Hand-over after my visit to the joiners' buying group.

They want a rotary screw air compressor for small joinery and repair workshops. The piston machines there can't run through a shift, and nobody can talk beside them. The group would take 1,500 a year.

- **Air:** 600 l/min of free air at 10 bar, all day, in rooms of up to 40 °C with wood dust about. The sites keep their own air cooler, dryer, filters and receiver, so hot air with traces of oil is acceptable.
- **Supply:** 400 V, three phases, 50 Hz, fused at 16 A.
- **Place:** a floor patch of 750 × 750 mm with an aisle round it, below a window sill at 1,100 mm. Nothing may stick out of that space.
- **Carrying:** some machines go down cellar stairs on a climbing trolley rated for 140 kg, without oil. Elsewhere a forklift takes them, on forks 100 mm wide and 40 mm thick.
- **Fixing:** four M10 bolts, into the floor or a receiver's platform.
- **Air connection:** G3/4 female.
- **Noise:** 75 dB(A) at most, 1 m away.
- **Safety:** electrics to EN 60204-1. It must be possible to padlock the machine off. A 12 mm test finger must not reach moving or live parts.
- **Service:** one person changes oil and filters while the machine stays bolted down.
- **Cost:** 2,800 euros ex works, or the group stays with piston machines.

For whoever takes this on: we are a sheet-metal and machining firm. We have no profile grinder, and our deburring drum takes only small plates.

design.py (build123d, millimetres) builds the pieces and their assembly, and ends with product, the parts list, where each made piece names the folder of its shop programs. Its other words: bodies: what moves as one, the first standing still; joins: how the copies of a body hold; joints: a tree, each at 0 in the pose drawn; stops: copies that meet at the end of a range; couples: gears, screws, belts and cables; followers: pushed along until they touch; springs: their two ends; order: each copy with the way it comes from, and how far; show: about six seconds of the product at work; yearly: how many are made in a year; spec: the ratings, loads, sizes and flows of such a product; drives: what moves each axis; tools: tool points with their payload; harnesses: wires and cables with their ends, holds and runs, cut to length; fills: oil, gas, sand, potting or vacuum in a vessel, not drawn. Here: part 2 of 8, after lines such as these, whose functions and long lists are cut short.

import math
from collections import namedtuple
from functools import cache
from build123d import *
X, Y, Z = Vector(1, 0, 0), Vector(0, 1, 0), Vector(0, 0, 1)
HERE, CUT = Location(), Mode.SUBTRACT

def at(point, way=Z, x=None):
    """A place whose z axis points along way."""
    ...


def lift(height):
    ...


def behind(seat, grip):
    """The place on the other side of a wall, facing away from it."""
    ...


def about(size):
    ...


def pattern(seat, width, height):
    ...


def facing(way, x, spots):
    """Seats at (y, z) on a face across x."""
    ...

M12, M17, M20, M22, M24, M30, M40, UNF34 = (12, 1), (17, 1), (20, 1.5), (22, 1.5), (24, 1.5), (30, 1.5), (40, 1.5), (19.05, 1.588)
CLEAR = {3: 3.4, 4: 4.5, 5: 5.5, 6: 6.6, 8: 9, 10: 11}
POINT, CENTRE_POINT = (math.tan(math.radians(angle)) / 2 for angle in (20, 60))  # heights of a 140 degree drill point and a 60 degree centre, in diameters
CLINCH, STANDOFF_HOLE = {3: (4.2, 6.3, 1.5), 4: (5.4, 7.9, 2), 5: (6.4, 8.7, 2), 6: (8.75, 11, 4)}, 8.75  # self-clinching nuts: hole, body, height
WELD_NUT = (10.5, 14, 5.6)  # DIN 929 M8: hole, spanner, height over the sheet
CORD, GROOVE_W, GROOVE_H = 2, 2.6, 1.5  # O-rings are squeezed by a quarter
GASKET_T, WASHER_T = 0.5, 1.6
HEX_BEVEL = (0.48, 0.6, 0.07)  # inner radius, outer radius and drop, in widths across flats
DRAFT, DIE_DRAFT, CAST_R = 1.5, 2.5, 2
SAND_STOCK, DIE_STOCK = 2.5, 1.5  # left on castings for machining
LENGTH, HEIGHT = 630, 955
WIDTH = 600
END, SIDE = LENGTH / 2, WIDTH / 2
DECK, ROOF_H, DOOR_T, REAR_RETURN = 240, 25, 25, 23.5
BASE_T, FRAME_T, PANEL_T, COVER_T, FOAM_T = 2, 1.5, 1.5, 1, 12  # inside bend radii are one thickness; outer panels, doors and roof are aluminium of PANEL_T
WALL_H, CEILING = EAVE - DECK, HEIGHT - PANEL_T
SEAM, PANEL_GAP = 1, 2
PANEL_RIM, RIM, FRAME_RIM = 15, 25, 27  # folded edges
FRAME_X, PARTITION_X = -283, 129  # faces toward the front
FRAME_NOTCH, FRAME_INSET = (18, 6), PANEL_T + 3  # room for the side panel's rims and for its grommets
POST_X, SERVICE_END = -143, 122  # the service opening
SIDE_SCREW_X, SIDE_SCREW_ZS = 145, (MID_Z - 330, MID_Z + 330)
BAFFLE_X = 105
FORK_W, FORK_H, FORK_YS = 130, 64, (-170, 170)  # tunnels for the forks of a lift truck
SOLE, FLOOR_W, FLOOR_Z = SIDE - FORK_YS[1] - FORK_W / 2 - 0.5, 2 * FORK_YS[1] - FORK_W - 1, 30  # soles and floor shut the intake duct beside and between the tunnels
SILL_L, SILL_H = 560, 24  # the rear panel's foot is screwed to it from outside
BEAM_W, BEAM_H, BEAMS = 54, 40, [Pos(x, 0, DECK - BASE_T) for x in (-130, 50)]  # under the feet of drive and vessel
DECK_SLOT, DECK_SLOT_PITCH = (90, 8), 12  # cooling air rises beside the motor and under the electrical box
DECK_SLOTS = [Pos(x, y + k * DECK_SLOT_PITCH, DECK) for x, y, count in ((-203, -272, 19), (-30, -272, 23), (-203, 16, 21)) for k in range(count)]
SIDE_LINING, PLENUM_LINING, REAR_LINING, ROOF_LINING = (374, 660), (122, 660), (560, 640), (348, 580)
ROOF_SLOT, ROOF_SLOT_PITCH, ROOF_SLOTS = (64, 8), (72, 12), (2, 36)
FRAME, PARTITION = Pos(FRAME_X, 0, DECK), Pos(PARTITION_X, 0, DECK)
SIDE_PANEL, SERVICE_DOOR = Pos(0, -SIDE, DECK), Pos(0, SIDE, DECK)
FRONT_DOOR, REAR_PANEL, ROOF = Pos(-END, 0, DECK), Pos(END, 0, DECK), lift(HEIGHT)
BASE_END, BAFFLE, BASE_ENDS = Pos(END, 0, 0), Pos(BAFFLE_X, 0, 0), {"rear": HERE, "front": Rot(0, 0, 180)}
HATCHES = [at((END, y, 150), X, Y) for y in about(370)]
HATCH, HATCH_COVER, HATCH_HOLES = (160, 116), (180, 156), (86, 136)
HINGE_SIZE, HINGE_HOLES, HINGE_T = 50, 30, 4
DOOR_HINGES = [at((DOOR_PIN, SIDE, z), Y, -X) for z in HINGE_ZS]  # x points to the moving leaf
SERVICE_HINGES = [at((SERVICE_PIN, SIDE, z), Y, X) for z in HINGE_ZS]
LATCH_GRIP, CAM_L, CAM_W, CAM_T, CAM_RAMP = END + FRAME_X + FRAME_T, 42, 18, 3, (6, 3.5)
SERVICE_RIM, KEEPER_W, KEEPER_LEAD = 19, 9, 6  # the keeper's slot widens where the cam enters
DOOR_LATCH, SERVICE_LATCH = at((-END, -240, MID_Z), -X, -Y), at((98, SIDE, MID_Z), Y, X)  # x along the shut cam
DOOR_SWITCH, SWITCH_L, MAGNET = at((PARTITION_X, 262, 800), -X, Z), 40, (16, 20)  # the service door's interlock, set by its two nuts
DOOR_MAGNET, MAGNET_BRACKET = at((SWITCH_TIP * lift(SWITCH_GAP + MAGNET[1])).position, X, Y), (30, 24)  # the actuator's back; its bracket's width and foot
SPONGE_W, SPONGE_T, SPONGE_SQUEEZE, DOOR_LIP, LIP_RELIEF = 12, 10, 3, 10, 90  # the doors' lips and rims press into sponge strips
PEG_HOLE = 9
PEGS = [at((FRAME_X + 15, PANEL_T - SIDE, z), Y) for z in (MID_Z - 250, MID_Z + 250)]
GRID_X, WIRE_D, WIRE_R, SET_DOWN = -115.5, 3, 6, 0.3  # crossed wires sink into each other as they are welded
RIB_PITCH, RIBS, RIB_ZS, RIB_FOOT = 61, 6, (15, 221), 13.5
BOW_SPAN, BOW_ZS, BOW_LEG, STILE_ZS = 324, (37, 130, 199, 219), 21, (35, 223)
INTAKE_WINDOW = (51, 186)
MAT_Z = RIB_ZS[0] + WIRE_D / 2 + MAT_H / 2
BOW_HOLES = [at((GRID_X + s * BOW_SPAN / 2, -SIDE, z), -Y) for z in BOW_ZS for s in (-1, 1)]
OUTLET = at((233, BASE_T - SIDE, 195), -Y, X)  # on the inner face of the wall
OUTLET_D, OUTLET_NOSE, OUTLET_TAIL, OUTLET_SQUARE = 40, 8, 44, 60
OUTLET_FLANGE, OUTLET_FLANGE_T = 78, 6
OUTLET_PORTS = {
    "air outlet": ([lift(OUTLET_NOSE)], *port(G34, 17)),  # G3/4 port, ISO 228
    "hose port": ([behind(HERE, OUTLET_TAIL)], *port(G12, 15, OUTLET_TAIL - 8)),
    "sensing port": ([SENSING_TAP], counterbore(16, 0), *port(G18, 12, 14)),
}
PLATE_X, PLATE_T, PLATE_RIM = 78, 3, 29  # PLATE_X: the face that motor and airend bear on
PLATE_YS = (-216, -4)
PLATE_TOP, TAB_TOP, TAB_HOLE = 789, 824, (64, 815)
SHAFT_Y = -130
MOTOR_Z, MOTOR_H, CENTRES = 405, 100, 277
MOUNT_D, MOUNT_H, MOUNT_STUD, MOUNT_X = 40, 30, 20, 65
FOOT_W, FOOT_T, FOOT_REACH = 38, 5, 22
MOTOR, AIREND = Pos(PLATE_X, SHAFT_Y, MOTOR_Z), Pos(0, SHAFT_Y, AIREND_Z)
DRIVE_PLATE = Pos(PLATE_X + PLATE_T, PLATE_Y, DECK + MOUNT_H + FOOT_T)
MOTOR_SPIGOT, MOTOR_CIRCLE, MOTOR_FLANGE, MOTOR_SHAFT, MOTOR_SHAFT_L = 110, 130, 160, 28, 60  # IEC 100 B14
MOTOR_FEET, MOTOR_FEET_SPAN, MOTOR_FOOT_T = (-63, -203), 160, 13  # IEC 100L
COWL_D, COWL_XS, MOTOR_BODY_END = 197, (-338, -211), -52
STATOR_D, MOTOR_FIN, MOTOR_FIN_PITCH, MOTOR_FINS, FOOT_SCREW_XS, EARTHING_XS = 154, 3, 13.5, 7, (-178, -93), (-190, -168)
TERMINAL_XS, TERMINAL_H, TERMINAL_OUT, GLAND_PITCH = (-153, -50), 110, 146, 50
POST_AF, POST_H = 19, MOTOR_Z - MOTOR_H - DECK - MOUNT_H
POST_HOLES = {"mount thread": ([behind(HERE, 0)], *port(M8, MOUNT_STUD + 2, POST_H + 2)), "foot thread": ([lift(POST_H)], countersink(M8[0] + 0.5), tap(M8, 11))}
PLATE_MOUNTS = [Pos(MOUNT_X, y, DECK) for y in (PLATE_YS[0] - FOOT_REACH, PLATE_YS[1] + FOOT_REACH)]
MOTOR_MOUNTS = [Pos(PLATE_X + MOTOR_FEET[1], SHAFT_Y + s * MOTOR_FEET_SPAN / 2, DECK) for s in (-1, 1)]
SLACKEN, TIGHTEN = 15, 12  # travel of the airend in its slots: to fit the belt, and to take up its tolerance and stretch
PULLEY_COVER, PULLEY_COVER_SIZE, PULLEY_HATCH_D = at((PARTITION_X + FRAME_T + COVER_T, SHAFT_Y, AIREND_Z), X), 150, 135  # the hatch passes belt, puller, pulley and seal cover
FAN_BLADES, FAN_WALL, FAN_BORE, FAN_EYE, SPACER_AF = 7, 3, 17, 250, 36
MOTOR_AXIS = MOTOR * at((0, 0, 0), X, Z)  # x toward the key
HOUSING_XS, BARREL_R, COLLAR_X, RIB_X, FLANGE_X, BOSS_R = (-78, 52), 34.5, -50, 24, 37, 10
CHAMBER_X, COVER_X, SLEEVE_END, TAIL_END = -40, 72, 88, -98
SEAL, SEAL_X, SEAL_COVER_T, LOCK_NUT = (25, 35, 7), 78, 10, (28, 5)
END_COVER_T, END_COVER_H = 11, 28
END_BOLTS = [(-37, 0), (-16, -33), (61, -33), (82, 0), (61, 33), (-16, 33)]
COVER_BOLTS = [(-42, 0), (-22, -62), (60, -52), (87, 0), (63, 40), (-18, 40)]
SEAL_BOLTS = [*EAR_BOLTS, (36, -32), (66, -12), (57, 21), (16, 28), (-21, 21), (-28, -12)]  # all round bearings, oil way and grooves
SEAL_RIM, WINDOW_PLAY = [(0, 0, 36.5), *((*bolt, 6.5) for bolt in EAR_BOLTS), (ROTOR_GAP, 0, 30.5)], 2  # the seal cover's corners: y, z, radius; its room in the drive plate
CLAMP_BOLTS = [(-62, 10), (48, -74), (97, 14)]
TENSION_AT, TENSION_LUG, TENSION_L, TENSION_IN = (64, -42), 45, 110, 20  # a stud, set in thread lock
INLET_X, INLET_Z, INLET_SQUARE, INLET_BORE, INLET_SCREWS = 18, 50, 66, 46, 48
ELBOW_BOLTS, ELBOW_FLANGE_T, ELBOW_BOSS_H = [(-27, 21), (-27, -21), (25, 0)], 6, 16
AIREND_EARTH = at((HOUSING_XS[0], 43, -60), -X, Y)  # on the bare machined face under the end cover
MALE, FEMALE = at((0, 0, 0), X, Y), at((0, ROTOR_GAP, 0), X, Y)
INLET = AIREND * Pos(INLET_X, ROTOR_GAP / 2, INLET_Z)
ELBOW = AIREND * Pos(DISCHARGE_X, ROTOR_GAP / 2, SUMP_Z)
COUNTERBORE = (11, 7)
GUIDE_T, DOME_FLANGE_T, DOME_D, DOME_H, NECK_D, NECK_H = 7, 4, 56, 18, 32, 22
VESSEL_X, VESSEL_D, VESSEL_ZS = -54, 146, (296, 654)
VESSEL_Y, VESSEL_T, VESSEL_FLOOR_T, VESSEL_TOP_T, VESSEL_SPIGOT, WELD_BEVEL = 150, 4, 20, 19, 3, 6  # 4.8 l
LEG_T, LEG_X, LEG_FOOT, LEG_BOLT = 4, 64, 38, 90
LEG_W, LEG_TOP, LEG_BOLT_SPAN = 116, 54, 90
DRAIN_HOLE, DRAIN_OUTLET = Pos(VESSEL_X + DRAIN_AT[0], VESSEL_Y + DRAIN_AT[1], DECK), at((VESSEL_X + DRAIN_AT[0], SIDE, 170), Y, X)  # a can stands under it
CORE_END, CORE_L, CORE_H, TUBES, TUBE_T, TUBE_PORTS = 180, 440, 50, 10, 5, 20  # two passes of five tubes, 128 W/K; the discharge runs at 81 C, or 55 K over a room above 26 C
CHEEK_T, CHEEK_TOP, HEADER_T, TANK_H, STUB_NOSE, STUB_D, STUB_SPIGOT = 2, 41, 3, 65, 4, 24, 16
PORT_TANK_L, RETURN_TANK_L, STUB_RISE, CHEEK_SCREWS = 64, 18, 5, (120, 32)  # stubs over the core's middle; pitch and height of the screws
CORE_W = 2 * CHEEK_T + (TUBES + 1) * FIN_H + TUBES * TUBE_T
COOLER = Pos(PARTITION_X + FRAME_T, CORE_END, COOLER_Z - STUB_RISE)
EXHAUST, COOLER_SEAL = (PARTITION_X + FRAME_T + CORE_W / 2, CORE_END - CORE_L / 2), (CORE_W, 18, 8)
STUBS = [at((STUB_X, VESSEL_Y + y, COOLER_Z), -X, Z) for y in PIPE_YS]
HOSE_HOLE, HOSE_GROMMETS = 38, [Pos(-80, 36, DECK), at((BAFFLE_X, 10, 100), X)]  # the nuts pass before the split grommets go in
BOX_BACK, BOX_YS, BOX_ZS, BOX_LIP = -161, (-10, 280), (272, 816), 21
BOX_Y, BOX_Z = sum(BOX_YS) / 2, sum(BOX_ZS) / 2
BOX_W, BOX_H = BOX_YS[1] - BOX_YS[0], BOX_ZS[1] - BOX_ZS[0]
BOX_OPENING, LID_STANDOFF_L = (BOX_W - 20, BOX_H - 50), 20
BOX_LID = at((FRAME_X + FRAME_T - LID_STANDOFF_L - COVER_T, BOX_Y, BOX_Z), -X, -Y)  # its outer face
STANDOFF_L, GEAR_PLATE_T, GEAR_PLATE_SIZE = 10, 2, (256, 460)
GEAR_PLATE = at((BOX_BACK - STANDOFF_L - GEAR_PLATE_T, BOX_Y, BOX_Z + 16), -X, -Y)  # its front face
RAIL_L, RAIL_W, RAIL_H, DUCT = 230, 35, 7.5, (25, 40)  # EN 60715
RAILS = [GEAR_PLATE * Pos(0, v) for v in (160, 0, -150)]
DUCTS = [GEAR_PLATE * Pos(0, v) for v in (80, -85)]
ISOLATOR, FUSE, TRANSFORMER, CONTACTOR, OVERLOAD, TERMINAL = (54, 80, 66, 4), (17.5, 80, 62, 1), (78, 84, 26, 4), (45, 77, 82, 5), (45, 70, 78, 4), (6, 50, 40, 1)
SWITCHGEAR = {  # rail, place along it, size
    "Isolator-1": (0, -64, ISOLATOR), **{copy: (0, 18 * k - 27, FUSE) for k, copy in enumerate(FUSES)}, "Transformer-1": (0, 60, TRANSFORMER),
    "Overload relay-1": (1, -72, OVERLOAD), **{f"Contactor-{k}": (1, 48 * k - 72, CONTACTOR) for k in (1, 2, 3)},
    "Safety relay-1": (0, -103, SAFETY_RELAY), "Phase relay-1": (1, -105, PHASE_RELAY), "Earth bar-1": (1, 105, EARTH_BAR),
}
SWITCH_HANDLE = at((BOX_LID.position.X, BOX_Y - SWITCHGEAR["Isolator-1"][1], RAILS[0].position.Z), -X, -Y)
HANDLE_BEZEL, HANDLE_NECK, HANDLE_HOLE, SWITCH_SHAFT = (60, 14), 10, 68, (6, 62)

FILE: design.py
CABLE_RAIL_L, CABLE_RAIL_YS, CABLE_RAIL_H, CABLE_RAIL_FOOT, CABLE_DROP = 190, (-9, 12), 20, 16, 42  # takes the cables' pull off the terminals
CABLE_RAIL = RAILS[2] * Pos(0, -TERMINAL[1] / 2 - CABLE_DROP, CABLE_RAIL_H)
CONSOLE_BACK, CONSOLE_Z = -228, 843
CONSOLE_W, CONSOLE_H, CONTROL_Z, DOOR_WINDOW = 304, 76, 881, (296, 66)
SURROUND_DEPTH = END + FRAME_X - PANEL_T - 5
CONSOLE = Pos(CONSOLE_BACK, 0, CONSOLE_Z)
CONTROLLER, STOP_POD, GAUGE = (at((FRAME_X, y, CONTROL_Z), -X, -Y) for y in (0, 114, -114))
POD_D, POD_H, POD_FLANGE, POD_HOLES, STOP_CONTACTS = 56, 26, 60, 49, (30, 40, 40)  # the mushroom stands 22 proud of the door
STOP, WINDOW_SEAL = STOP_POD * lift(POD_H), (6, 7)  # the surround presses into this sponge: width, thickness
BEZEL, CASE, CASE_WALL, DISPLAY, BOARD = (160, 60), (138, 52, 30), 2.5, (60, 24), (130, 45, 1.6)
BOARD_DEPTH, BOARD_HOLES, BEZEL_HOLES, STOP_TRAVEL = 9, (120, 35), (150, 44), 4
CONSOLE_NETS, STOP_NETS = ("P+", "P-"), ("S11", "S12", "S21", "S22")
TAILS = {"Display": (-18, ("0V", "+3V3", "CS", "CLEAR", "DATA", "SCK", "MOSI", "LIGHT")), "Keypad": (-39, ("0V", "KEY1", "KEY2", "KEY3", "KEY4"))}  # flat cables: place, nets
TAIL_Y, TAIL_SLOT, DISPLAY_T, BOARD_RESTS = -14, 3, 5, (-30, 10, 40)
BOARD_SEAT = behind(CONTROLLER, BOARD_DEPTH)
PRESSURE_SENSOR = at((-253, -136, CONSOLE_Z), -Z, X)
SENSOR_L, TEE_DROP, ELBOW_RISE, SOLENOID_H, GAUGE_L = 42, 24, 12, 72, 40
TUBE_D, PUSH_IN = 6, 20  # control tubes and the reach of their fittings
EARTH_STUDS = [at((-261, BOX_YS[0], 651), -Y), at((-240, -45, CONSOLE_Z), -Z)]  # on the box and under the console
EARTH_STUDS += [at((FRAME_X, 268, BOX_ZS[1] + BOX_LIP / 2 + 1), -X, Y), *(at((BOX_BACK, 266, z), X, Z) for z in (680, 345))]  # for frame and front door, service door and base
EARTH_STUDS += [at((BOX_BACK - FRAME_T, 5, 705), -X, Z)]  # inside the box, for the wire from the earth bar
STUD_NOTCH = (50, 24)  # in the gear plate, round that stud's lug and spanner
EARTH_GRIPS = [FRAME_T * sheets for sheets in (1, 1, 2, 1, 1, 1)]
WELD_STUDS = [at((PANEL_T - END, 235, EARTH_STUDS[2].position.Z), X, Y), at((POST_X + 17, SIDE - PANEL_T, 420), -Y, X), Pos(-90, 270, DECK)]  # on both doors and the base
STUD_FLANGE, WELD_STUD_L = (13, 2), 14
SENSOR_PLUG = (-197, -52, 508)
M6_NUT, LUG_T = (6, 10, 5.2), 0.8
# EN 60204-1: a toothed washer locks each stud's own nut and bites the sheet; each lug lies under a conical spring washer and a stop nut.
TOOTHED_WASHER, LUG_WASHER = (6.4, 11, 0.7), (6.4, 14, 1.5)  # DIN 6798 and DIN 6796, pressed flat
EARTH_LUGS = [seat * lift(TOOTHED_WASHER[2] + M6_NUT[2]) for seat in EARTH_STUDS]
BOND_LUGS, AIREND_LUG = [seat * lift(STUD_FLANGE[1]) for seat in WELD_STUDS], AIREND * AIREND_EARTH
LUG_TIE = 30  # the doors' earth wires are tied so far from both lugs, and flex between the ties
FRONT_TIES, SERVICE_TIES = ([at(stud.position + way * LUG_TIE, Plane(stud).z_dir, Z) for stud, way in ends]
                            for ends in (((EARTH_STUDS[2], Z), (WELD_STUDS[0], Z)), ((EARTH_STUDS[3], -Z), (WELD_STUDS[1], Z))))
BOX_TIES = [at((x, BOX_YS[0], z), -Y, way) for x, z, way in ((-176, 795, Z), (-176, 520, Z), (-195, 340, Z), (-243, 435, Z - X), (-268, 540, Z), (-215, 548, X))]
INNER_TIES = [at((x, BOX_YS[0] + FRAME_T, 390), Y, Z) for x in (-226, -247, -268)]
PLENUM_TIES = [at((PARTITION_X + FRAME_T, 245, z), X, Z) for z in (685, 580, 475, 370)]
DECK_TIES = [Pos(x, y, DECK) for x, y in ((60, 245), (-40, 245), (-140, -240), (-140, -262), (0, 72))]
TIE_MOUNTS, TIE_MOUNT = BOX_TIES + INNER_TIES + PLENUM_TIES + DECK_TIES + FRONT_TIES + SERVICE_TIES, (19, 5)
MOTOR_GLANDS = [MOTOR * at((sum(TERMINAL_XS) / 2 + s * GLAND_PITCH / 2, -118, -TERMINAL_H / 2), -Z, X) for s in (-1, 1)]
BOX_GLANDS = [*(at((x, BOX_YS[0], 298), -Y) for x in (-252, -214)), at((-224, SWITCH_HANDLE.position.Y, BOX_ZS[1]))]
CONSOLE_GLAND = at((-265, -84, CONSOLE_Z), -Z, Y)
STOP_GLANDS = [at((-246, CONSOLE_W / 2, CONTROL_Z), Y, Z), Pos(-250, BOX_Y - SWITCHGEAR["Safety relay-1"][1], BOX_ZS[1])]  # on console and box
SUPPLY_GLAND = at((208, SIDE, 120), Y)  # takes the pull off the supply cable, and is tightened from outside
GLANDS, SMALL_GLANDS = [*BOX_GLANDS, *MOTOR_GLANDS, CONSOLE_GLAND, SUPPLY_GLAND], [at((BOX_BACK, 245, 298), X), *STOP_GLANDS]
GLAND_H, MOTOR_ENTRY = 30, 40
GROMMET_D, SUPPLY_D, MOTOR_CABLE_D, GUARD_CABLE_D, CONTROL_CABLE_D, SOLENOID_CABLE_D, SENSOR_CABLE_D, EARTH_WIRE_D = 22, 9.6, 8, 6.4, 8, 5.7, 4.6, 3.6
BASE_GROMMETS = [Pos(SUPPLY_GLAND.position.X, 95, DECK), Pos(-190, -24, DECK), at((BAFFLE_X, -190, 180), X)]  # for the supply cable, and for the sensing tube
PLENUM_GROMMETS = [at((PARTITION_X, y, 285), -X) for y in (95, 245)]  # for the supply cable, and for that of the door switch
WALL_GROMMETS = [at((-264, BOX_YS[0], 615), -Y, X), at((-232, BOX_YS[0], 480), -Y), at((CONSOLE_BACK, GAUGE.position.Y, CONTROL_Z), X)]  # each seals on what passes it
TWIN_BORES = ((-4, CONTROL_CABLE_D), (5, SOLENOID_CABLE_D))
BOX_PLUGS, BOX_PLUG_D = [at((x, BOX_YS[0], z), -Y) for x, z in ((-197, 722), (-242, 543))], 4

# ---------------------------------------------------------------- sizes: screws, each by the face under its head


def on_airend(x, spots, way):
    return [AIREND * seat for seat in facing(way, x, spots)]


def hinge_studs(hinges, leaf):
    return [hinge * Pos(leaf * HINGE_HOLES / 2, s * HINGE_HOLES / 2) for hinge in hinges for s in (-1, 1)]


SCREW_IN = 15  # from a fold to the screws in its flange
ROOF_SCREW_YS, FLOOR_SCREWS = (-190, 190), [(y, FLOOR_Z - SCREW_IN) for y in (-60, 60)]
CLINCHED = {  # M6 screws into clinch nuts, and the sheet between head and nut
    "side": ([at((SIDE_SCREW_X, -SIDE, z), -Y) for z in SIDE_SCREW_ZS], PANEL_T + FRAME_T),
    "rear side": ([at((SIDE_SCREW_X, SIDE, z), Y) for z in SIDE_SCREW_ZS], PANEL_T + FRAME_T),
    "frame foot": ([Pos(FRAME_X + SCREW_IN, y, DECK + FRAME_T) for y in (-260, -40, 240)], FRAME_T + BASE_T),
    "partition foot": ([Pos(PARTITION_X + SCREW_IN, y, DECK + FRAME_T) for y in (-260, 30, 260)], FRAME_T + BASE_T),
    "rear foot": (facing(X, END, [(y, DECK + 13) for y in ROOF_SCREW_YS]), PANEL_T + FRAME_T),
    "roof front": ([Pos(FRAME_X + SCREW_IN, y, HEIGHT) for y in ROOF_SCREW_YS], PANEL_T + FRAME_T),
    "roof middle": ([Pos(PARTITION_X + FRAME_T - SCREW_IN, y, HEIGHT) for y in ROOF_SCREW_YS], PANEL_T + FRAME_T),
    "floor front": (facing(-X, -END, FLOOR_SCREWS), FRAME_T + COVER_T),
    "floor rear": (facing(X, BAFFLE_X, FLOOR_SCREWS), BASE_T + COVER_T),
    "pulley cover": (pattern(PULLEY_COVER, PULLEY_COVER_SIZE - 24, PULLEY_COVER_SIZE - 24), COVER_T + FRAME_T),
    "box": (pattern(at((FRAME_X, BOX_Y, BOX_Z), -X, Y), BOX_W - 60, BOX_H + BOX_LIP + 2), 2 * FRAME_T),
    "console": ([at((FRAME_X, s * (CONSOLE_W + BOX_LIP + 2) / 2, CONTROL_Z), -X) for s in (-1, 1)], 2 * FRAME_T),
}
PANEL_SCREWS = {
    **{group: seats for group, (seats, _) in CLINCHED.items()},
    "outlet": pattern(OUTLET * lift(BASE_T), OUTLET_SQUARE, OUTLET_SQUARE),
    "cooler": [COOLER * at((-FRAME_T, (k - 1.5) * CHEEK_SCREWS[0] - CORE_L / 2, CHEEK_SCREWS[1]), -X, Y) for k in range(4)],
    "gear plate": pattern(GEAR_PLATE, GEAR_PLATE_SIZE[0] - 30, GEAR_PLATE_SIZE[1] - 24),
    "box lid": pattern(BOX_LID, BOX_W - 60, BOX_H - 30),
    "roof rear": [Pos(END - SCREW_IN, y, HEIGHT) for y in ROOF_SCREW_YS],  # into standoffs on the rear panel
}
HEX_BOLTS = {  # M8 x 20 on washers; all bolts of the drive that have no stop nut are set in thread lock
    "clamp": on_airend(PLATE_X + PLATE_T, CLAMP_BOLTS, X),
    "motor": [MOTOR_AXIS * Rot(0, 0, 45 + 90 * k) * Pos(MOTOR_CIRCLE / 2, 0, PLATE_T) for k in range(4)],
    "vessel": [Pos(VESSEL_X + s * LEG_BOLT, VESSEL_Y + y, DECK + LEG_T) for s in (1, -1) for y in about(LEG_BOLT_SPAN)],
}
FOOT_BOLTS = [mount * lift(MOUNT_H + POST_H + MOTOR_FOOT_T) for mount in MOTOR_MOUNTS]
CAP_SCREWS = {  # M6 x 25
    "bearing cover": on_airend(COVER_X - COUNTERBORE[1], COVER_BOLTS, X),
    "end cover": on_airend(HOUSING_XS[0] - GASKET_T - END_COVER_T, END_BOLTS, -X),
    "elbow": [ELBOW * at((x, y, -ELBOW_BOSS_H), -Z) for x, y in ELBOW_BOLTS],
}
SMALL_SCREWS = {  # M5
    "seal cover": on_airend(COVER_X + GASKET_T + SEAL_COVER_T, SEAL_BOLTS, X),
    "inlet": pattern(INLET * lift(GUIDE_T + DOME_FLANGE_T), INLET_SCREWS, INLET_SCREWS),
}
PLATE_NUTS = [mount * lift(MOUNT_H + FOOT_T) for mount in PLATE_MOUNTS]
WELD_NUTS = {  # in each deck beam: mounts and vessel are screwed down from above, in thread lock
    beam: [at((foot.position.X, foot.position.Y, DECK - BASE_T - FRAME_T), -Z, Y) for foot in feet]
    for beam, feet in (("front", MOTOR_MOUNTS + HEX_BOLTS["vessel"][2:]), ("rear", PLATE_MOUNTS + HEX_BOLTS["vessel"][:2]))
}
HATCH_SCREWS = {end: [turn * seat * lift(COVER_T) for hatch in HATCHES for seat in pattern(hatch, *HATCH_HOLES)] for end, turn in BASE_ENDS.items()}  # M4, into clinch nuts
HINGE_SCREWS = [hole * lift(HINGE_T) for hole in hinge_studs(DOOR_HINGES + SERVICE_HINGES, -1)]  # from outside, into clinch nuts in the post
BEZEL_SCREWS = pattern(CONTROLLER * lift(CASE_WALL), *BEZEL_HOLES) + pattern(STOP_POD * lift(CASE_WALL), POD_HOLES, POD_HOLES)
HINGE_NUTS = {
    "front": [behind(stud, PANEL_T) for stud in hinge_studs(DOOR_HINGES, 1)],
    "service": [behind(stud, PANEL_T) for stud in hinge_studs(SERVICE_HINGES, 1)],
}
GLAND_NUTS = [*(behind(seat, FRAME_T) for seat in (*BOX_GLANDS, CONSOLE_GLAND)), behind(SUPPLY_GLAND, BASE_T), *(behind(seat, FRAME_T) for seat in SMALL_GLANDS)]
SENSOR_NUTS = [*(behind(seat, FRAME_T) for seat in (DOOR_SWITCH, PRESSURE_SENSOR)), DOOR_SWITCH]
RAIL_SCREWS = [place * Pos(s * (RAIL_L / 2 - 8), 0, 1) for place in RAILS + DUCTS for s in (-1, 1)]
RAIL_SCREWS += [CABLE_RAIL * Pos(x, CABLE_RAIL_YS[1] + CABLE_RAIL_FOOT - 7, FRAME_T - CABLE_RAIL_H) for x in about(CABLE_RAIL_L - 40)]
TRANSFORMER_FEET, TRANSFORMER_FOOT_T = (56, TRANSFORMER[1] + 11), 2
TRANSFORMER_SCREWS = pattern(RAILS[0] * Pos(SWITCHGEAR["Transformer-1"][1], 0, TRANSFORMER_FOOT_T), *TRANSFORMER_FEET)
GEAR_NUTS = facing(X, BOX_BACK - STANDOFF_L, [tuple(seat.position)[1:] for seat in RAIL_SCREWS + TRANSFORMER_SCREWS])
TENSION = Pos(TENSION_AT[0], SHAFT_Y + TENSION_AT[1], PLATE_TOP)

# ---------------------------------------------------------------- features


def outline(plane, *corners):
    """A polygon; a third number on a corner is its radius."""
    with BuildSketch(plane) as sketch:
        Polygon(*(corner[:2] for corner in corners), align=None)
        for corner in corners:
            if len(corner) > 2:
                fillet(sketch.vertices().sort_by_distance((*corner[:2], 0))[0], corner[2])
    return sketch.sketch


def oblong(plane, us, vs, radius=0):
    with BuildSketch(plane) as sketch:
        with Locations((sum(us) / 2, sum(vs) / 2)):
            if radius:
                RectangleRounded(us[1] - us[0], vs[1] - vs[0], radius)
            else:
                Rectangle(us[1] - us[0], vs[1] - vs[0])
    return sketch.sketch


def hull(plane, circles):
    """The taut outline round circles (u, v, radius), listed anticlockwise."""
    tangents = []
    for (u0, v0, r0), (u1, v1, r1) in zip(circles, [*circles[1:], circles[0]]):
        a = math.atan2(v1 - v0, u1 - u0) - math.acos((r0 - r1) / math.hypot(u1 - u0, v1 - v0))
        tangents.append([(u + r * math.cos(a), v + r * math.sin(a)) for u, v, r in ((u0, v0, r0), (u1, v1, r1))])
    with BuildSketch(plane) as sketch:
        with BuildLine():
            for ends, following in zip(tangents, [*tangents[1:], tangents[0]]):
                TangentArc(ends[1], following[0], tangent=Line(*ends) % 1)
        make_face()
    return sketch.sketch


def block(xs, ys, zs, radius=0, taper=0, mode=Mode.ADD):
    """A box from zs[0] to zs[1], with rounded upright edges."""
    extrude(oblong(Plane.XY.offset(zs[0]), xs, ys, radius), zs[1] - zs[0], taper=taper, mode=mode)


def turned(*corners, place=HERE, mode=Mode.ADD):
    """A section of (radius, z) revolved about the z axis of place."""
    axis = Plane(place)
    revolve(outline(Plane(place * Plane.XZ.location), *corners), Axis(axis.origin, axis.z_dir), mode=mode)


def stepped(start, *steps, place=HERE, mode=Mode.ADD):
    """A shaft or bore from z = start; each step is (diameter, the z where it ends)."""
    corners = [(0, start)]
    for d, end in steps:
        corners += [(d / 2, corners[-1][1]), (d / 2, end)]
    turned(*corners, (0, steps[-1][1]), place=place, mode=mode)


def ring(bore, outside, z0, z1, place=HERE, mode=Mode.ADD):
    turned((bore / 2, z0), (outside / 2, z0), (outside / 2, z1), (bore / 2, z1), place=place, mode=mode)


def hexagon(af, z0, z1, place=HERE, mode=Mode.ADD, bevel=True):
    """A hexagon with a corner on x; its corners are bevelled at 30 degrees."""
    with BuildPart() as bar:
        with BuildSketch(Plane.XY.offset(z0)):
            RegularPolygon(af / 2, 6, major_radius=False)
        extrude(amount=z1 - z0)
        if bevel:
            flat, out, drop = (af * share for share in HEX_BEVEL)
            turned((0, z0), (flat, z0), (out, z0 + drop), (out, z1 - drop), (flat, z1), (0, z1), mode=Mode.INTERSECT)
    add(place * bar.part, mode=mode)


def holes(seats, d, depth=6, home=HERE):
    """A hole under each seat, in the piece that stands at home."""
    with Locations(*(home.inverse() * seat * lift(-depth) for seat in seats)):
        Cylinder(d / 2, depth, align=(Align.CENTER, Align.CENTER, Align.MIN), mode=CUT)


def drillings(table):
    cutters = []
    for seats, *steps in table.values():
        with BuildPart() as cutter:
            for tool, d, depth, _ in steps:
                tip = d * {"drill": POINT, "countersink": 0.5, "centre": CENTRE_POINT}.get(tool, 0)
                turned((0, SAND_STOCK), (d / 2, SAND_STOCK), (d / 2, -depth), (0, -depth - tip))
        cutters += [seat * cutter.part for seat in seats]
    add(cutters, mode=CUT)


def chamfers(size, *rims):
    """On the circular edges (diameter, z) about the z axis."""
    circles = edges().filter_by(GeomType.CIRCLE)
    chamfer([rim for rim in circles for d, z in rims if abs(rim.radius - d / 2) + (rim.arc_center - Z * z).length < 0.001], size)


def drafted(sketch, up, down, taper):
    """A casting's body on both sides of the parting, on which the sketch lies."""
    for height in (up, -down):
        if height:
            extrude(sketch, height, taper=taper)


def roof(ridge, way, pull, angle=DRAFT):
    """Cuts off a casting's end, with draft both ways from the parting through ridge."""
    for side in (1, -1):
        split(bisect_by=Plane(ridge, z_dir=way + pull * side * math.tan(math.radians(angle))), keep=Keep.BOTTOM)


def cast_bar(sketch, end, radius):
    """A flange or boss along x, from the sketch to a drafted and rounded end."""
    length = end - sketch.face().center().X
    for side in (Z, -Z):
        slant = Plane(X * end, z_dir=X * math.copysign(1, length) + side * math.tan(math.radians(DRAFT)))
        with BuildPart(mode=Mode.PRIVATE) as half:
            extrude(sketch, 2 * length, dir=X)
            split(bisect_by=slant, keep=Keep.BOTTOM)
            fillet(half.edges().filter_by_position(Axis.X, end - 3, end + 3), radius)
            split(bisect_by=Plane((0, 0, 0), z_dir=side))
        bar = half.part if side == Z else bar + half.part
    add(bar)


def blend(radius=CAST_R, xs=(-LENGTH, LENGTH)):
    """Fillets the seam between the last feature and the rest, between two x."""
    fillet(edges(Select.NEW).filter_by_position(Axis.X, *xs), radius)


def boss(d, up, down, place, taper, radius=1):
    """A round boss across the parting at place, d across at its further end."""
    slope = math.tan(math.radians(taper))
    root = d / 2 + slope * max(up, down)
    turned((0, -down), (root - slope * down, -down, radius), (root, 0), (root - slope * up, up, 1), (0, up), place=place)


def windows(seats, width, height, radius, depth=6, home=HERE):
    """A rounded opening under each seat; a radius of half the height makes a slot."""
    with BuildSketch(*(Plane(home.inverse() * seat) for seat in seats)) as sketch:
        if 2 * radius < height:
            RectangleRounded(width, height, radius)
        else:
            SlotOverall(width, height)
    extrude(sketch.sketch, -depth, mode=CUT)


def face_groove(seat, bore):
    """The groove of an O-ring of that bore, in the face at seat."""
    ring(bore + CORD - GROOVE_W, bore + CORD + GROOVE_W, -GROOVE_H, 0, seat, CUT)


def swept(path, d, bore=0):
    with BuildSketch(Plane(path @ 0, z_dir=path % 0)) as section:
        Circle(d / 2)
        if bore:
            Circle(bore / 2, mode=CUT)
    sweep(section.sketch, path)


def bent(points, radius, d, bore=0):
    with BuildLine() as path:
        FilletPolyline(*points, radius=radius)
    swept(path.wire(), d, bore)


def edge(where, depth=0, lip=0, span=None, wing=0):
    """A sheet's edge at where: a flange of that depth (negative: folded back) over span, a lip on it (negative: outward), and wings that shut the corners."""
    return where, depth, lip, span, wing


def tray(inward, t, **edges):
    """A sheet whose outer face passes through the origin, with its four edges; flanges fold toward inward."""
    sides = dict(left=(0, 0), right=(0, 1), near=(1, 0), far=(1, 1), bottom=(2, 0), top=(2, 1))
    axes, flat = (X, Y, Z), [sorted((0, t * c)) for c in inward]
    for name, (where, depth, *_) in edges.items():
        axis, high = sides[name]
        flat[axis][high] = where + (2 * t if depth else 0) * (-1 if high else 1)
    block(*flat)
    for name, (where, depth, lip, span, wing) in edges.items():
        if not depth:
            continue
        axis, high = sides[name]
        along = next(k for k in range(3) if k != axis and not axes[k].dot(inward))
        start, end = span or flat[along]
        back, up, h = axes[axis] * (-1 if high else 1), inward * math.copysign(1, depth), abs(depth)
        plane = Plane(axes[axis] * where + axes[along] * start + inward * t * (depth < 0), x_dir=back, z_dir=back.cross(up))
        if lip > 0:
            tip = [(0, h, 2 * t), (lip, h), (lip, h - t), (t, h - t, t)]
        elif lip < 0:
            tip = [(0, h - t, t), (lip, h - t), (lip, h), (t, h, 2 * t)]
        else:
            tip = [(0, h), (t, h)]
        extrude(outline(plane, (3 * t, 0), (0, 0, 2 * t), *tip, (t, t, t), (3 * t, t)), end - start, dir=axes[along])
        if wing:
            straight = oblong(plane, (0, t), (2.5 * t, h - (2.5 * t if lip else 0)))
            extrude(Pos(axes[along] * -wing) * straight, end - start + 2 * wing, dir=axes[along])


def screw_holes(home, *groups):
    holes([seat for group in groups for seat in PANEL_SCREWS[group]], CLEAR[6], home=home)


def clinch_holes(home, *groups):
    holes([seat for group in groups for seat in PANEL_SCREWS[group]], CLINCH[6][0], home=home)


# ---------------------------------------------------------------- base


def make_base():
    """Deck, both sides and their soles in one sheet; its origin is the middle of the deck."""
    home = lift(DECK)
    with BuildPart() as part:
        tray(-Z, BASE_T, left=edge(-END), right=edge(END), near=edge(-SIDE, DECK, SOLE), far=edge(SIDE, DECK, SOLE))
        intake = [at((GRID_X + (k - (RIBS - 2) / 2) * RIB_PITCH, -SIDE, MAT_Z), -Y, X) for k in range(RIBS - 1)]
        windows(intake, *INTAKE_WINDOW, 5, home=home)
        windows(DECK_SLOTS, *DECK_SLOT, DECK_SLOT[1] / 2, home=home)
        holes(BOW_HOLES, WIRE_D + 0.5, home=home)
        holes([OUTLET * lift(BASE_T)], OUTLET_D + 1, home=home)
        holes(PLATE_MOUNTS + MOTOR_MOUNTS + HEX_BOLTS["vessel"], CLEAR[8], 8, home)
        holes([*BASE_GROMMETS[:2], DRAIN_HOLE], GROMMET_D, home=home)
        holes([SUPPLY_GLAND, DRAIN_OUTLET], M20[0] + 0.5, home=home)
        holes(HOSE_GROMMETS[:1], HOSE_HOLE, home=home)
        holes(pattern(lift(BASE_T), LENGTH - 100, WIDTH - 36), CLEAR[10], home=home)  # for bolting onto a receiver
        screw_holes(home, "outlet")
        clinch_holes(home, "frame foot", "partition foot")
    return part.part


def cross_wall(t):
    inner = SIDE - BASE_T
    tray(-X, t, near=edge(-inner, RIM), far=edge(inner, RIM), bottom=edge(2 * BASE_T), top=edge(DECK - BASE_T, RIM))
    windows([at((0, y, 0), X, Y) for y in FORK_YS], FORK_W + 0.2, 2 * FORK_H, 2 * FRAME_T)


def make_base_end():
    with BuildPart() as part:
        cross_wall(FRAME_T)
        screw_holes(BASE_ENDS["front"] * BASE_END, "floor front")
        windows(HATCHES, *HATCH, 12, home=BASE_END)
        holes(HATCH_SCREWS["rear"], CLINCH[4][0], home=BASE_END)
    return part.part


def make_hatch_cover():
    with BuildPart() as part:
        block(*map(about, HATCH_COVER), (0, COVER_T), 10)
        holes(pattern(lift(COVER_T), *HATCH_HOLES), CLEAR[4])
    return part.part


def make_base_baffle():  # shuts the intake duct and carries the deck beside the drive plate
    with BuildPart() as part:
        cross_wall(BASE_T)
        holes(HOSE_GROMMETS[1:], HOSE_HOLE, home=BAFFLE)
        holes(BASE_GROMMETS[2:], GROMMET_D, home=BAFFLE)
        screw_holes(BAFFLE, "floor rear")
    return part.part


def make_fork_tunnel():  # open to the floor, shut to the intake duct
    (near, far), leg = about(FORK_W), FORK_H - BASE_T
    with BuildPart() as part:
        tray(-Z, FRAME_T, left=edge(-END), right=edge(END), near=edge(near, leg), far=edge(far, leg))
    return part.part


def make_duct_floor():  # shuts the intake duct once hose and tubes are in
    (near, far), depth = about(FLOOR_W), FLOOR_Z - 2 * BASE_T
    with BuildPart() as part:
        tray(-Z, COVER_T, left=edge(FRAME_T - END, depth), right=edge(BAFFLE_X - BASE_T, depth), near=edge(near, PANEL_RIM), far=edge(far, PANEL_RIM))
        clinch_holes(lift(FLOOR_Z), "floor front", "floor rear")
    return part.part


def make_rear_sill():
    near, far = about(SILL_L)
    with BuildPart() as part:
        tray(Z, FRAME_T, left=edge(-RIM), right=edge(-PANEL_T, SILL_H), near=edge(near), far=edge(far))
        clinch_holes(REAR_PANEL, "rear foot")
    return part.part


def make_deck_beam():  # a channel from side to side, with the holes of both its places
    (left, right), (near, far), wing = about(BEAM_W), about(WIDTH - 4 * BASE_T), BASE_T - 0.3
    with BuildPart() as part:
        tray(-Z, FRAME_T, left=edge(left, BEAM_H, wing=wing), right=edge(right, BEAM_H, wing=wing), near=edge(near), far=edge(far))
        for beam, nuts in zip(BEAMS, WELD_NUTS.values()):
            holes(nuts, WELD_NUT[0], home=beam)
    return part.part


def make_foam(width, height, thickness=FOAM_T):
    with BuildPart() as part:
        block(about(width), about(height), (0, thickness), 3)
    return part.part

def make_grid_bow():
    left, right = about(BOW_SPAN)
    with BuildPart() as part:
        bent([(left, BOW_LEG, 0), (left, 0, 0), (right, 0, 0), (right, BOW_LEG, 0)], WIRE_R, WIRE_D)
    return part.part


def make_grid_rib():
    """An upright wire whose foot turns in under the mat."""
    with BuildPart() as part:
        bent([(0, 0, RIB_ZS[1] - RIB_ZS[0]), (0, 0, 0), (0, RIB_FOOT, 0)], WIRE_R, WIRE_D)
    return part.part


def make_rod(d, length):
    with BuildPart() as part:
        stepped(0, (d, length))
        chamfer(part.edges().filter_by(GeomType.CIRCLE), d / 10)
    return part.part


def make_ring(bore, outside, length):
    with BuildPart() as part:
        ring(bore, outside, 0, length)
    return part.part


def make_disc(d, thickness):
    with BuildPart() as part:
        stepped(0, (d, thickness))
    return part.part


def make_outlet_socket():
    with BuildPart() as part:
        stepped(-OUTLET_TAIL, (OUTLET_D, OUTLET_NOSE))
        chamfer(part.edges().filter_by(GeomType.CIRCLE), 1.5)
        drillings(OUTLET_PORTS)
    return part.part


def make_outlet_flange():
    with BuildPart() as part:
        block(about(OUTLET_FLANGE), about(OUTLET_FLANGE), (-OUTLET_FLANGE_T, 0), 6)
        holes([HERE], OUTLET_D + 0.2, OUTLET_FLANGE_T)
        holes(PANEL_SCREWS["outlet"], 6, BASE_T + OUTLET_FLANGE_T, OUTLET)
    return part.part


# ---------------------------------------------------------------- canopy


def bulkhead(near, far, top_way):
    """A wall across the cabinet from deck to roof, notched for the side panel's rims."""
    inner, low, high = SIDE - FRAME_NOTCH[0], FRAME_NOTCH[1], WALL_H - FRAME_NOTCH[1]
    tray(X, FRAME_T, near=edge(near, FRAME_RIM, span=(low, high)), far=far,
         bottom=edge(0, FRAME_RIM, span=(-inner, inner)), top=edge(CEILING - DECK, top_way * FRAME_RIM, span=(-inner, inner)))
    for zs in ((0, low), (high, HEIGHT)):
        block((0, FRAME_T), (-SIDE, -inner), zs, mode=CUT)


def make_front_frame():
    """Carries the electrics; its wide far flange is the post that both doors hang on."""
    with BuildPart() as part:
        bulkhead(FRAME_INSET - SIDE, edge(SIDE, POST_X - FRAME_X, PANEL_RIM, (2 * FRAME_T, WALL_H - PANEL_GAP)), 1)
        windows([at((FRAME_X, BOX_Y, BOX_Z), -X, Y)], *BOX_OPENING, 6, home=FRAME)
        windows([CONTROLLER], CASE[0] + 2, CASE[1] + 2, 3, home=FRAME)
        windows([DOOR_LATCH * Rot(0, 0, 90) * Pos((CAM_L - CAM_W / 2) / 2, 0, FRAME_T - LATCH_GRIP)], CAM_L + CAM_W + 4, 2 * CAM_W, 4, home=FRAME)
        windows([STOP_POD], STOP_CONTACTS[0] + 4, STOP_CONTACTS[1] + 4, 4, home=FRAME)
        holes([GAUGE], M40[0] + 0.5, home=FRAME)
        holes(PANEL_SCREWS["box lid"], STANDOFF_HOLE, COVER_T + LID_STANDOFF_L, FRAME)
        holes([behind(peg, 0) for peg in PEGS], PEG_HOLE, home=FRAME)
        holes(HINGE_SCREWS, CLINCH[5][0], home=FRAME)
        holes(BEZEL_SCREWS, CLINCH[3][0], home=FRAME)
        holes([EARTH_STUDS[2]], CLEAR[6], home=FRAME)
        screw_holes(FRAME, "frame foot", "box", "console")
        clinch_holes(FRAME, "roof front")
    return part.part


def make_partition():
    """Parts the machine room from the fan's plenum."""
    with BuildPart() as part:
        bulkhead(PANEL_T - SIDE, edge(SIDE - PANEL_T, FRAME_RIM, span=(FRAME_NOTCH[1], WALL_H - FRAME_NOTCH[1])), -1)
        holes([at((PARTITION_X, SHAFT_Y, MOTOR_Z), -X)], FAN_EYE, home=PARTITION)
        holes([PULLEY_COVER], PULLEY_HATCH_D, home=PARTITION)
        holes(STUBS, STUB_D + 2, 40, PARTITION)
        holes(PLENUM_GROMMETS, GROMMET_D, home=PARTITION)
        holes([DOOR_SWITCH], M12[0] + 0.5, home=PARTITION)
        keeper = Plane((0, SIDE - LATCH_GRIP, WALL_H / 2), x_dir=Y, z_dir=X)  # its slope draws the service door onto the seal
        extrude(outline(keeper, (-KEEPER_W, -CAM_L, 2), (KEEPER_LEAD, -CAM_L, 2), (KEEPER_LEAD, 12 - CAM_L, 10), (0, -3, 10), (0, CAM_W, 2), (-KEEPER_W, CAM_W, 2)), FRAME_T, mode=CUT)
        screw_holes(PARTITION, "partition foot", "cooler")
        clinch_holes(PARTITION, "side", "rear side", "roof middle", "pulley cover")
    return part.part


def make_pulley_cover():
    with BuildPart() as part:
        block(about(PULLEY_COVER_SIZE), about(PULLEY_COVER_SIZE), (-COVER_T, 0), 10)
        screw_holes(PULLEY_COVER, "pulley cover")
    return part.part


def make_side_panel():
    with BuildPart() as part:
        tray(Y, PANEL_T, left=edge(DOOR_T + SEAM - END, PANEL_RIM), right=edge(END - REAR_RETURN - SEAM, PANEL_RIM),
             bottom=edge(PANEL_GAP, PANEL_RIM), top=edge(WALL_H - PANEL_GAP, PANEL_RIM))
        screw_holes(SIDE_PANEL, "side")
    return part.part


def make_rear_panel():
    """The end wall; its far flange wraps round the plenum."""
    with BuildPart() as part:
        tray(-X, PANEL_T, near=edge(-SIDE, REAR_RETURN), far=edge(SIDE, END - SERVICE_END - PANEL_GAP), bottom=edge(0), top=edge(WALL_H, RIM))
        screw_holes(REAR_PANEL, "rear side", "rear foot")
        holes(PANEL_SCREWS["roof rear"], STANDOFF_HOLE, ROOF_H + PANEL_T, REAR_PANEL)
    return part.part


def make_roof():
    shut, tucked = 2 * PANEL_T, PANEL_T - 0.4
    with BuildPart() as part:
        tray(-Z, PANEL_T, left=edge(-END, ROOF_H, wing=tucked), right=edge(END, ROOF_H, wing=tucked),
             near=edge(-SIDE, ROOF_H, wing=shut), far=edge(SIDE, ROOF_H, wing=shut))
        with BuildSketch():  # exhaust grille over the cooler
            with Locations(EXHAUST), GridLocations(*ROOF_SLOT_PITCH, *ROOF_SLOTS):
                SlotOverall(*ROOF_SLOT)
        extrude(amount=-PANEL_T, mode=CUT)
        screw_holes(ROOF, "roof front", "roof middle", "roof rear")
    return part.part


def make_exhaust_lining():  # seals the cooler against the roof
    with BuildPart() as part:
        block((-CORE_W / 2, CORE_W / 2 + 10), [y - EXHAUST[1] for y in about(ROOF_LINING[1])], (0, FOAM_T), 3)
        windows([Pos(2, 0, FOAM_T)], CORE_W - 16, CORE_L, 3, FOAM_T)
    return part.part


def make_front_door():
    shut, tucked, (low, high) = 2 * PANEL_T, PANEL_T - 0.4, (PANEL_GAP, WALL_H - PANEL_GAP)
    with BuildPart() as part:
        tray(X, PANEL_T, near=edge(-SIDE, DOOR_T, wing=shut), far=edge(SIDE, DOOR_T, DOOR_LIP, wing=shut), bottom=edge(low + shut), top=edge(high - shut))
        for zs in ((low, low + LIP_RELIEF), (high - LIP_RELIEF, high)):  # room for the punch that folds top and sill
            block((DOOR_T - 2.5 * PANEL_T, DOOR_T), (SIDE - DOOR_LIP, SIDE), zs, mode=CUT)
        tray(X, PANEL_T, near=edge(shut - SIDE), far=edge(SIDE - shut), bottom=edge(low, DOOR_T, DOOR_LIP, wing=tucked), top=edge(high, DOOR_T, DOOR_LIP, wing=tucked))
        windows([at((-END, 0, CONTROL_Z), -X, Y)], *DOOR_WINDOW, 6, home=FRONT_DOOR)
        holes([DOOR_LATCH], M22[0] + 0.5, home=FRONT_DOOR)
        holes([SWITCH_HANDLE * lift(HANDLE_BEZEL[1])], HANDLE_HOLE, home=FRONT_DOOR)
        holes(hinge_studs(DOOR_HINGES, 1), CLEAR[5], home=FRONT_DOOR)
    return part.part


def surround_room():
    with BuildPart() as part:
        block(*map(about, DOOR_WINDOW), (0, SURROUND_DEPTH), 6, DRAFT)
    return part.part


def make_window_surround():  # lines the recess from the door to the controls
    (w, h), wall = DOOR_WINDOW, 2
    with BuildPart() as part:
        block(about(w + 16), about(h + 16), (0, wall), 14, DRAFT)
        block(about(w + 2 * wall), about(h + 2 * wall), (0, SURROUND_DEPTH), 6 + wall, DRAFT)
        blend(1.5)
        add(surround_room(), mode=CUT)
        fillet(part.faces().sort_by(Axis.Z)[0].inner_wires()[0].edges(), 1.5 + wall)
    return part.part


def make_frame_seal(size, width, thickness):  # a sponge frame under a rim of that size
    with BuildPart() as part:
        block(*(about(side + width) for side in size), (0, thickness), 4 + width)
        block(*(about(side - width) for side in size), (0, thickness), 4, mode=CUT)
    return part.part


def make_window_seal():
    return make_frame_seal([side + 1 for side in DOOR_WINDOW], *WINDOW_SEAL)


def make_service_door():
    with BuildPart() as part:
        tray(-Y, PANEL_T, left=edge(POST_X + PANEL_GAP, SERVICE_RIM), right=edge(SERVICE_END, SERVICE_RIM),
             bottom=edge(PANEL_GAP, SERVICE_RIM), top=edge(WALL_H - PANEL_GAP, SERVICE_RIM))
        holes([SERVICE_LATCH], M22[0] + 0.5, home=SERVICE_DOOR)
        holes(hinge_studs(SERVICE_HINGES, 1), CLEAR[5], home=SERVICE_DOOR)
    return part.part


def make_magnet_bracket():  # spot welded into the service door; holds the actuator before the switch
    (width, foot), door = MAGNET_BRACKET, SIDE - PANEL_T - DOOR_MAGNET.position.Y
    with BuildPart() as part:
        tray(Z, FRAME_T, left=edge(-MAGNET[0] / 2 - 2), right=edge(door, foot), near=edge(-width / 2), far=edge(width / 2))
        fillet(part.edges().filter_by(Axis.Z).group_by(Axis.X)[0], 5)
        holes([lift(FRAME_T)], CLEAR[4])
    return part.part


# ---------------------------------------------------------------- drive


def make_drive_plate():
    """A channel open toward motor and airend; its flanges end in lifting tabs, and a shelf carries the tension nut."""
    foot = DRIVE_PLATE.position
    (near, far), top = about(PLATE_YS[1] - PLATE_YS[0]), PLATE_TOP - foot.Z
    with BuildPart() as part:
        tray(-X, PLATE_T, near=edge(near, PLATE_RIM), far=edge(far, PLATE_RIM), bottom=edge(0), top=edge(top, PLATE_RIM, span=(near + 2 * PLATE_T, near + 66)))
        for y in (near + PLATE_T, far):
            tab = outline(Plane.XZ.offset(-y), (-PLATE_RIM, top - 10), (-2 * PLATE_T, top - 10), (-2 * PLATE_T, TAB_TOP - foot.Z, 3), (-PLATE_RIM, TAB_TOP - foot.Z, 3))
            extrude(tab, PLATE_T)
        holes([at((TAB_HOLE[0], PLATE_YS[0], TAB_HOLE[1]), -Y)], 9, far - near, DRIVE_PLATE)
        holes([MOTOR_AXIS * lift(PLATE_T)], MOTOR_SPIGOT + 0.2, home=DRIVE_PLATE)  # IEC 100 B14
        holes(HEX_BOLTS["motor"], CLEAR[8], home=DRIVE_PLATE)
        holes([TENSION], CLEAR[8], home=DRIVE_PLATE)
        drop = (TIGHTEN - SLACKEN) / 2
        slots = [at(seat.position + Z * drop, X, Z) for seat in HEX_BOLTS["clamp"]]
        windows(slots, 8 + SLACKEN + TIGHTEN, 8.4, 4.2, home=DRIVE_PLATE)
        low, high = ([(y, z + slide, r + WINDOW_PLAY) for y, z, r in SEAL_RIM] for slide in (-SLACKEN, TIGHTEN))
        face = Plane(DRIVE_PLATE.inverse() * AIREND * MALE * lift(PLATE_X))
        extrude(hull(face, [*low, high[-1], high[0]]), PLATE_T, mode=CUT)  # passes the seal cover wherever the airend stands in its slots
    return part.part


def make_plate_foot():
    span = PLATE_YS[1] - PLATE_YS[0] + 2 * FOOT_REACH
    with BuildPart() as part:
        block(about(FOOT_W), about(span + MOUNT_D), (0, FOOT_T), 4)
        holes([Pos(0, y, FOOT_T) for y in about(span)], CLEAR[8])
    return part.part


def make_motor_post():
    with BuildPart() as part:
        hexagon(POST_AF, 0, POST_H)
        drillings(POST_HOLES)
    return part.part


def motor_frame():
    """The finned stator frame, with corner bars that take the feet on any side."""
    mouth, front = COWL_XS[1], MOTOR_BODY_END
    with BuildPart() as part:
        with BuildSketch(Plane.YZ.offset(mouth)):
            Circle(STATOR_D / 2)
            with GridLocations(0, MOTOR_FIN_PITCH, 1, MOTOR_FINS):
                Rectangle(186, MOTOR_FIN)
            with GridLocations(MOTOR_FIN_PITCH, 0, MOTOR_FINS, 1):
                Rectangle(MOTOR_FIN, 184)
            with GridLocations(130, 138, 2, 2):
                RectangleRounded(42, 38, 5)
            Rectangle(110, 110)
            Circle(116, mode=Mode.INTERSECT)
        extrude(amount=front - mouth)
        extrude(outline(Plane.XZ, (mouth, -MOTOR_H), (front, -MOTOR_H), (front, 93, 18), (mouth, 93)), MOTOR_H, both=True, mode=Mode.INTERSECT)
        for s in (-1, 1):
            block((mouth, mouth + 14), sorted((s * (STATOR_D / 2 + 1), s * MOTOR_H)), about(3 * MOTOR_FIN_PITCH), mode=CUT)
            block((mouth, mouth + 21), sorted((s * 66, s * 98)), (-MOTOR_H, -52), mode=CUT)  # spanner room over the rear bolts
            block((mouth + 21, front), sorted((s * 58, s * 88)), (-MOTOR_H, -52), 4)
            block((MOTOR_FEET[1] - 19, MOTOR_FEET[0] + 16), sorted((s * 58, s * 98)), (-MOTOR_H, MOTOR_FOOT_T - MOTOR_H), 4)
        holes([at((x, y, -MOTOR_H), -Z) for x in MOTOR_FEET for y in about(MOTOR_FEET_SPAN)], 12, MOTOR_FOOT_T)
        for x in FOOT_SCREW_XS:  # pads for the feet
            extrude(oblong(Plane.XZ, (x - 12, x + 12), (56, 80), 2), 87, both=True)
        holes([at((x, s * 87, 73), Y * s) for x in FOOT_SCREW_XS for s in (-1, 1)], 9, 8)
        windows([at((sum(FOOT_SCREW_XS) / 2, s * 87, 68), Y * s, X) for s in (-1, 1)], 58, 22, 2, 2.5)  # sunk between the pads
        block((-168, -102), about(44), (90, 96), 3)  # rating plate
        for z in (-49, 0, 47):  # earthing bosses
            block(EARTHING_XS, (-95, -60), (z - 5, z + 5), 3)
            holes([at((sum(EARTHING_XS) / 2, -95, z), -Y)], 5, 8)
    return part.part


def motor_cowl():
    axis, (tail, mouth), r = at((0, 0, 0), X, Y), COWL_XS, COWL_D / 2
    with BuildPart() as part:
        turned((0, tail), (r - 3, tail, 34), (r, tail + 70), (r, mouth), (0, mouth), place=axis)
        add([at((mouth - 22, s * (r - 0.5), 0), Y * s) * make_pan_screw(5, 4) for s in (-1, 1)])
        with BuildSketch(Plane.YZ.offset(tail)):  # grille
            with Locations(*(spot for spot in GridLocations(14, 14, 8, 8).local_locations if spot.position.length < 54)):
                Rectangle(10, 10)
        extrude(amount=6, mode=CUT)
    return part.part


def motor_shield():
    """The flanged end shield with its lugs and tie bolts."""
    axis, front = at((0, 0, 0), X, Y), MOTOR_BODY_END
    with BuildPart() as part:
        turned((0, front), (84, front), (MOTOR_FLANGE / 2, front + 24), (MOTOR_FLANGE / 2, 0), (0, 0), place=axis)
        ring(MOTOR_SPIGOT - 14, MOTOR_SPIGOT, 0, 3.5, axis)
        for k in range(4):
            turn = axis * Rot(0, 0, 90 * k)
            extrude(oblong(Plane(turn * lift(front + 9)), (76, 99), about(22), 5), 15)
            hexagon(10, front + 24, front + 29, turn * Pos(93, 0) * Rot(0, 0, 30))
        holes(HEX_BOLTS["motor"], 8, 22, MOTOR)
        holes([axis], 35.2, 40)
    return part.part


def terminal_box():
    """Its lid is crowned in three facets and lies on a gasket."""
    (left, right), half, crown = TERMINAL_XS, TERMINAL_H / 2, 15
    with BuildPart() as part:
        extrude(outline(Plane.XZ.offset(70), (left + 3, -half, 5), (right - 3, -half, 5), (right, -crown), (right, crown), (right - 3, half, 5), (left + 3, half, 5), (left, crown), (left, -crown)), TERMINAL_OUT)
        extrude(outline(Plane.YZ.offset(left), (0, -half), (0, half), (8 - TERMINAL_OUT, half, 4), (-TERMINAL_OUT, crown), (-TERMINAL_OUT, -crown), (8 - TERMINAL_OUT, -half, 4)),
                right - left, mode=Mode.INTERSECT)
        with BuildSketch(Plane.XZ.offset(TERMINAL_OUT - 14)), Locations(((left + right) / 2, 0)):
            Rectangle(2 * TERMINAL_H, 2 * TERMINAL_H)
            RectangleRounded(right - left - 8, TERMINAL_H - 2, 5, mode=CUT)
        extrude(amount=1, mode=CUT)
        block((left + 1, right - 1), (-TERMINAL_OUT - 0.8, 1 - TERMINAL_OUT), about(2 * crown))  # the raised band across the lid
        for z in about(TERMINAL_H - 16):
            seat = at(((left + right) / 2, 10 - TERMINAL_OUT, z), -Y)
            stepped(0, (14, 10), place=seat, mode=CUT)
            add(seat * make_cap_screw(5, 2))
    return part.part


def make_motor():
    """The origin is the middle of the flange face."""
    with BuildPart() as part:
        add([motor_frame(), motor_cowl(), motor_shield(), terminal_box()])
        holes(MOTOR_GLANDS, M20[0], MOTOR_ENTRY, MOTOR)
    return part.part


def keyseat(d, key, middle):
    """A round-ended seat on +x of a shaft along z."""
    width, _, length, depth = key
    windows([at((d / 2, 0, middle), X, Z)], length, width, width / 2, depth)


def keyway_floor(d, key):
    _, height, _, depth = key
    return d / 2 + height - depth + 0.3


def keyway(d, key, z0, z1):
    block((0, keyway_floor(d, key)), about(key[0]), (z0, z1), mode=CUT)
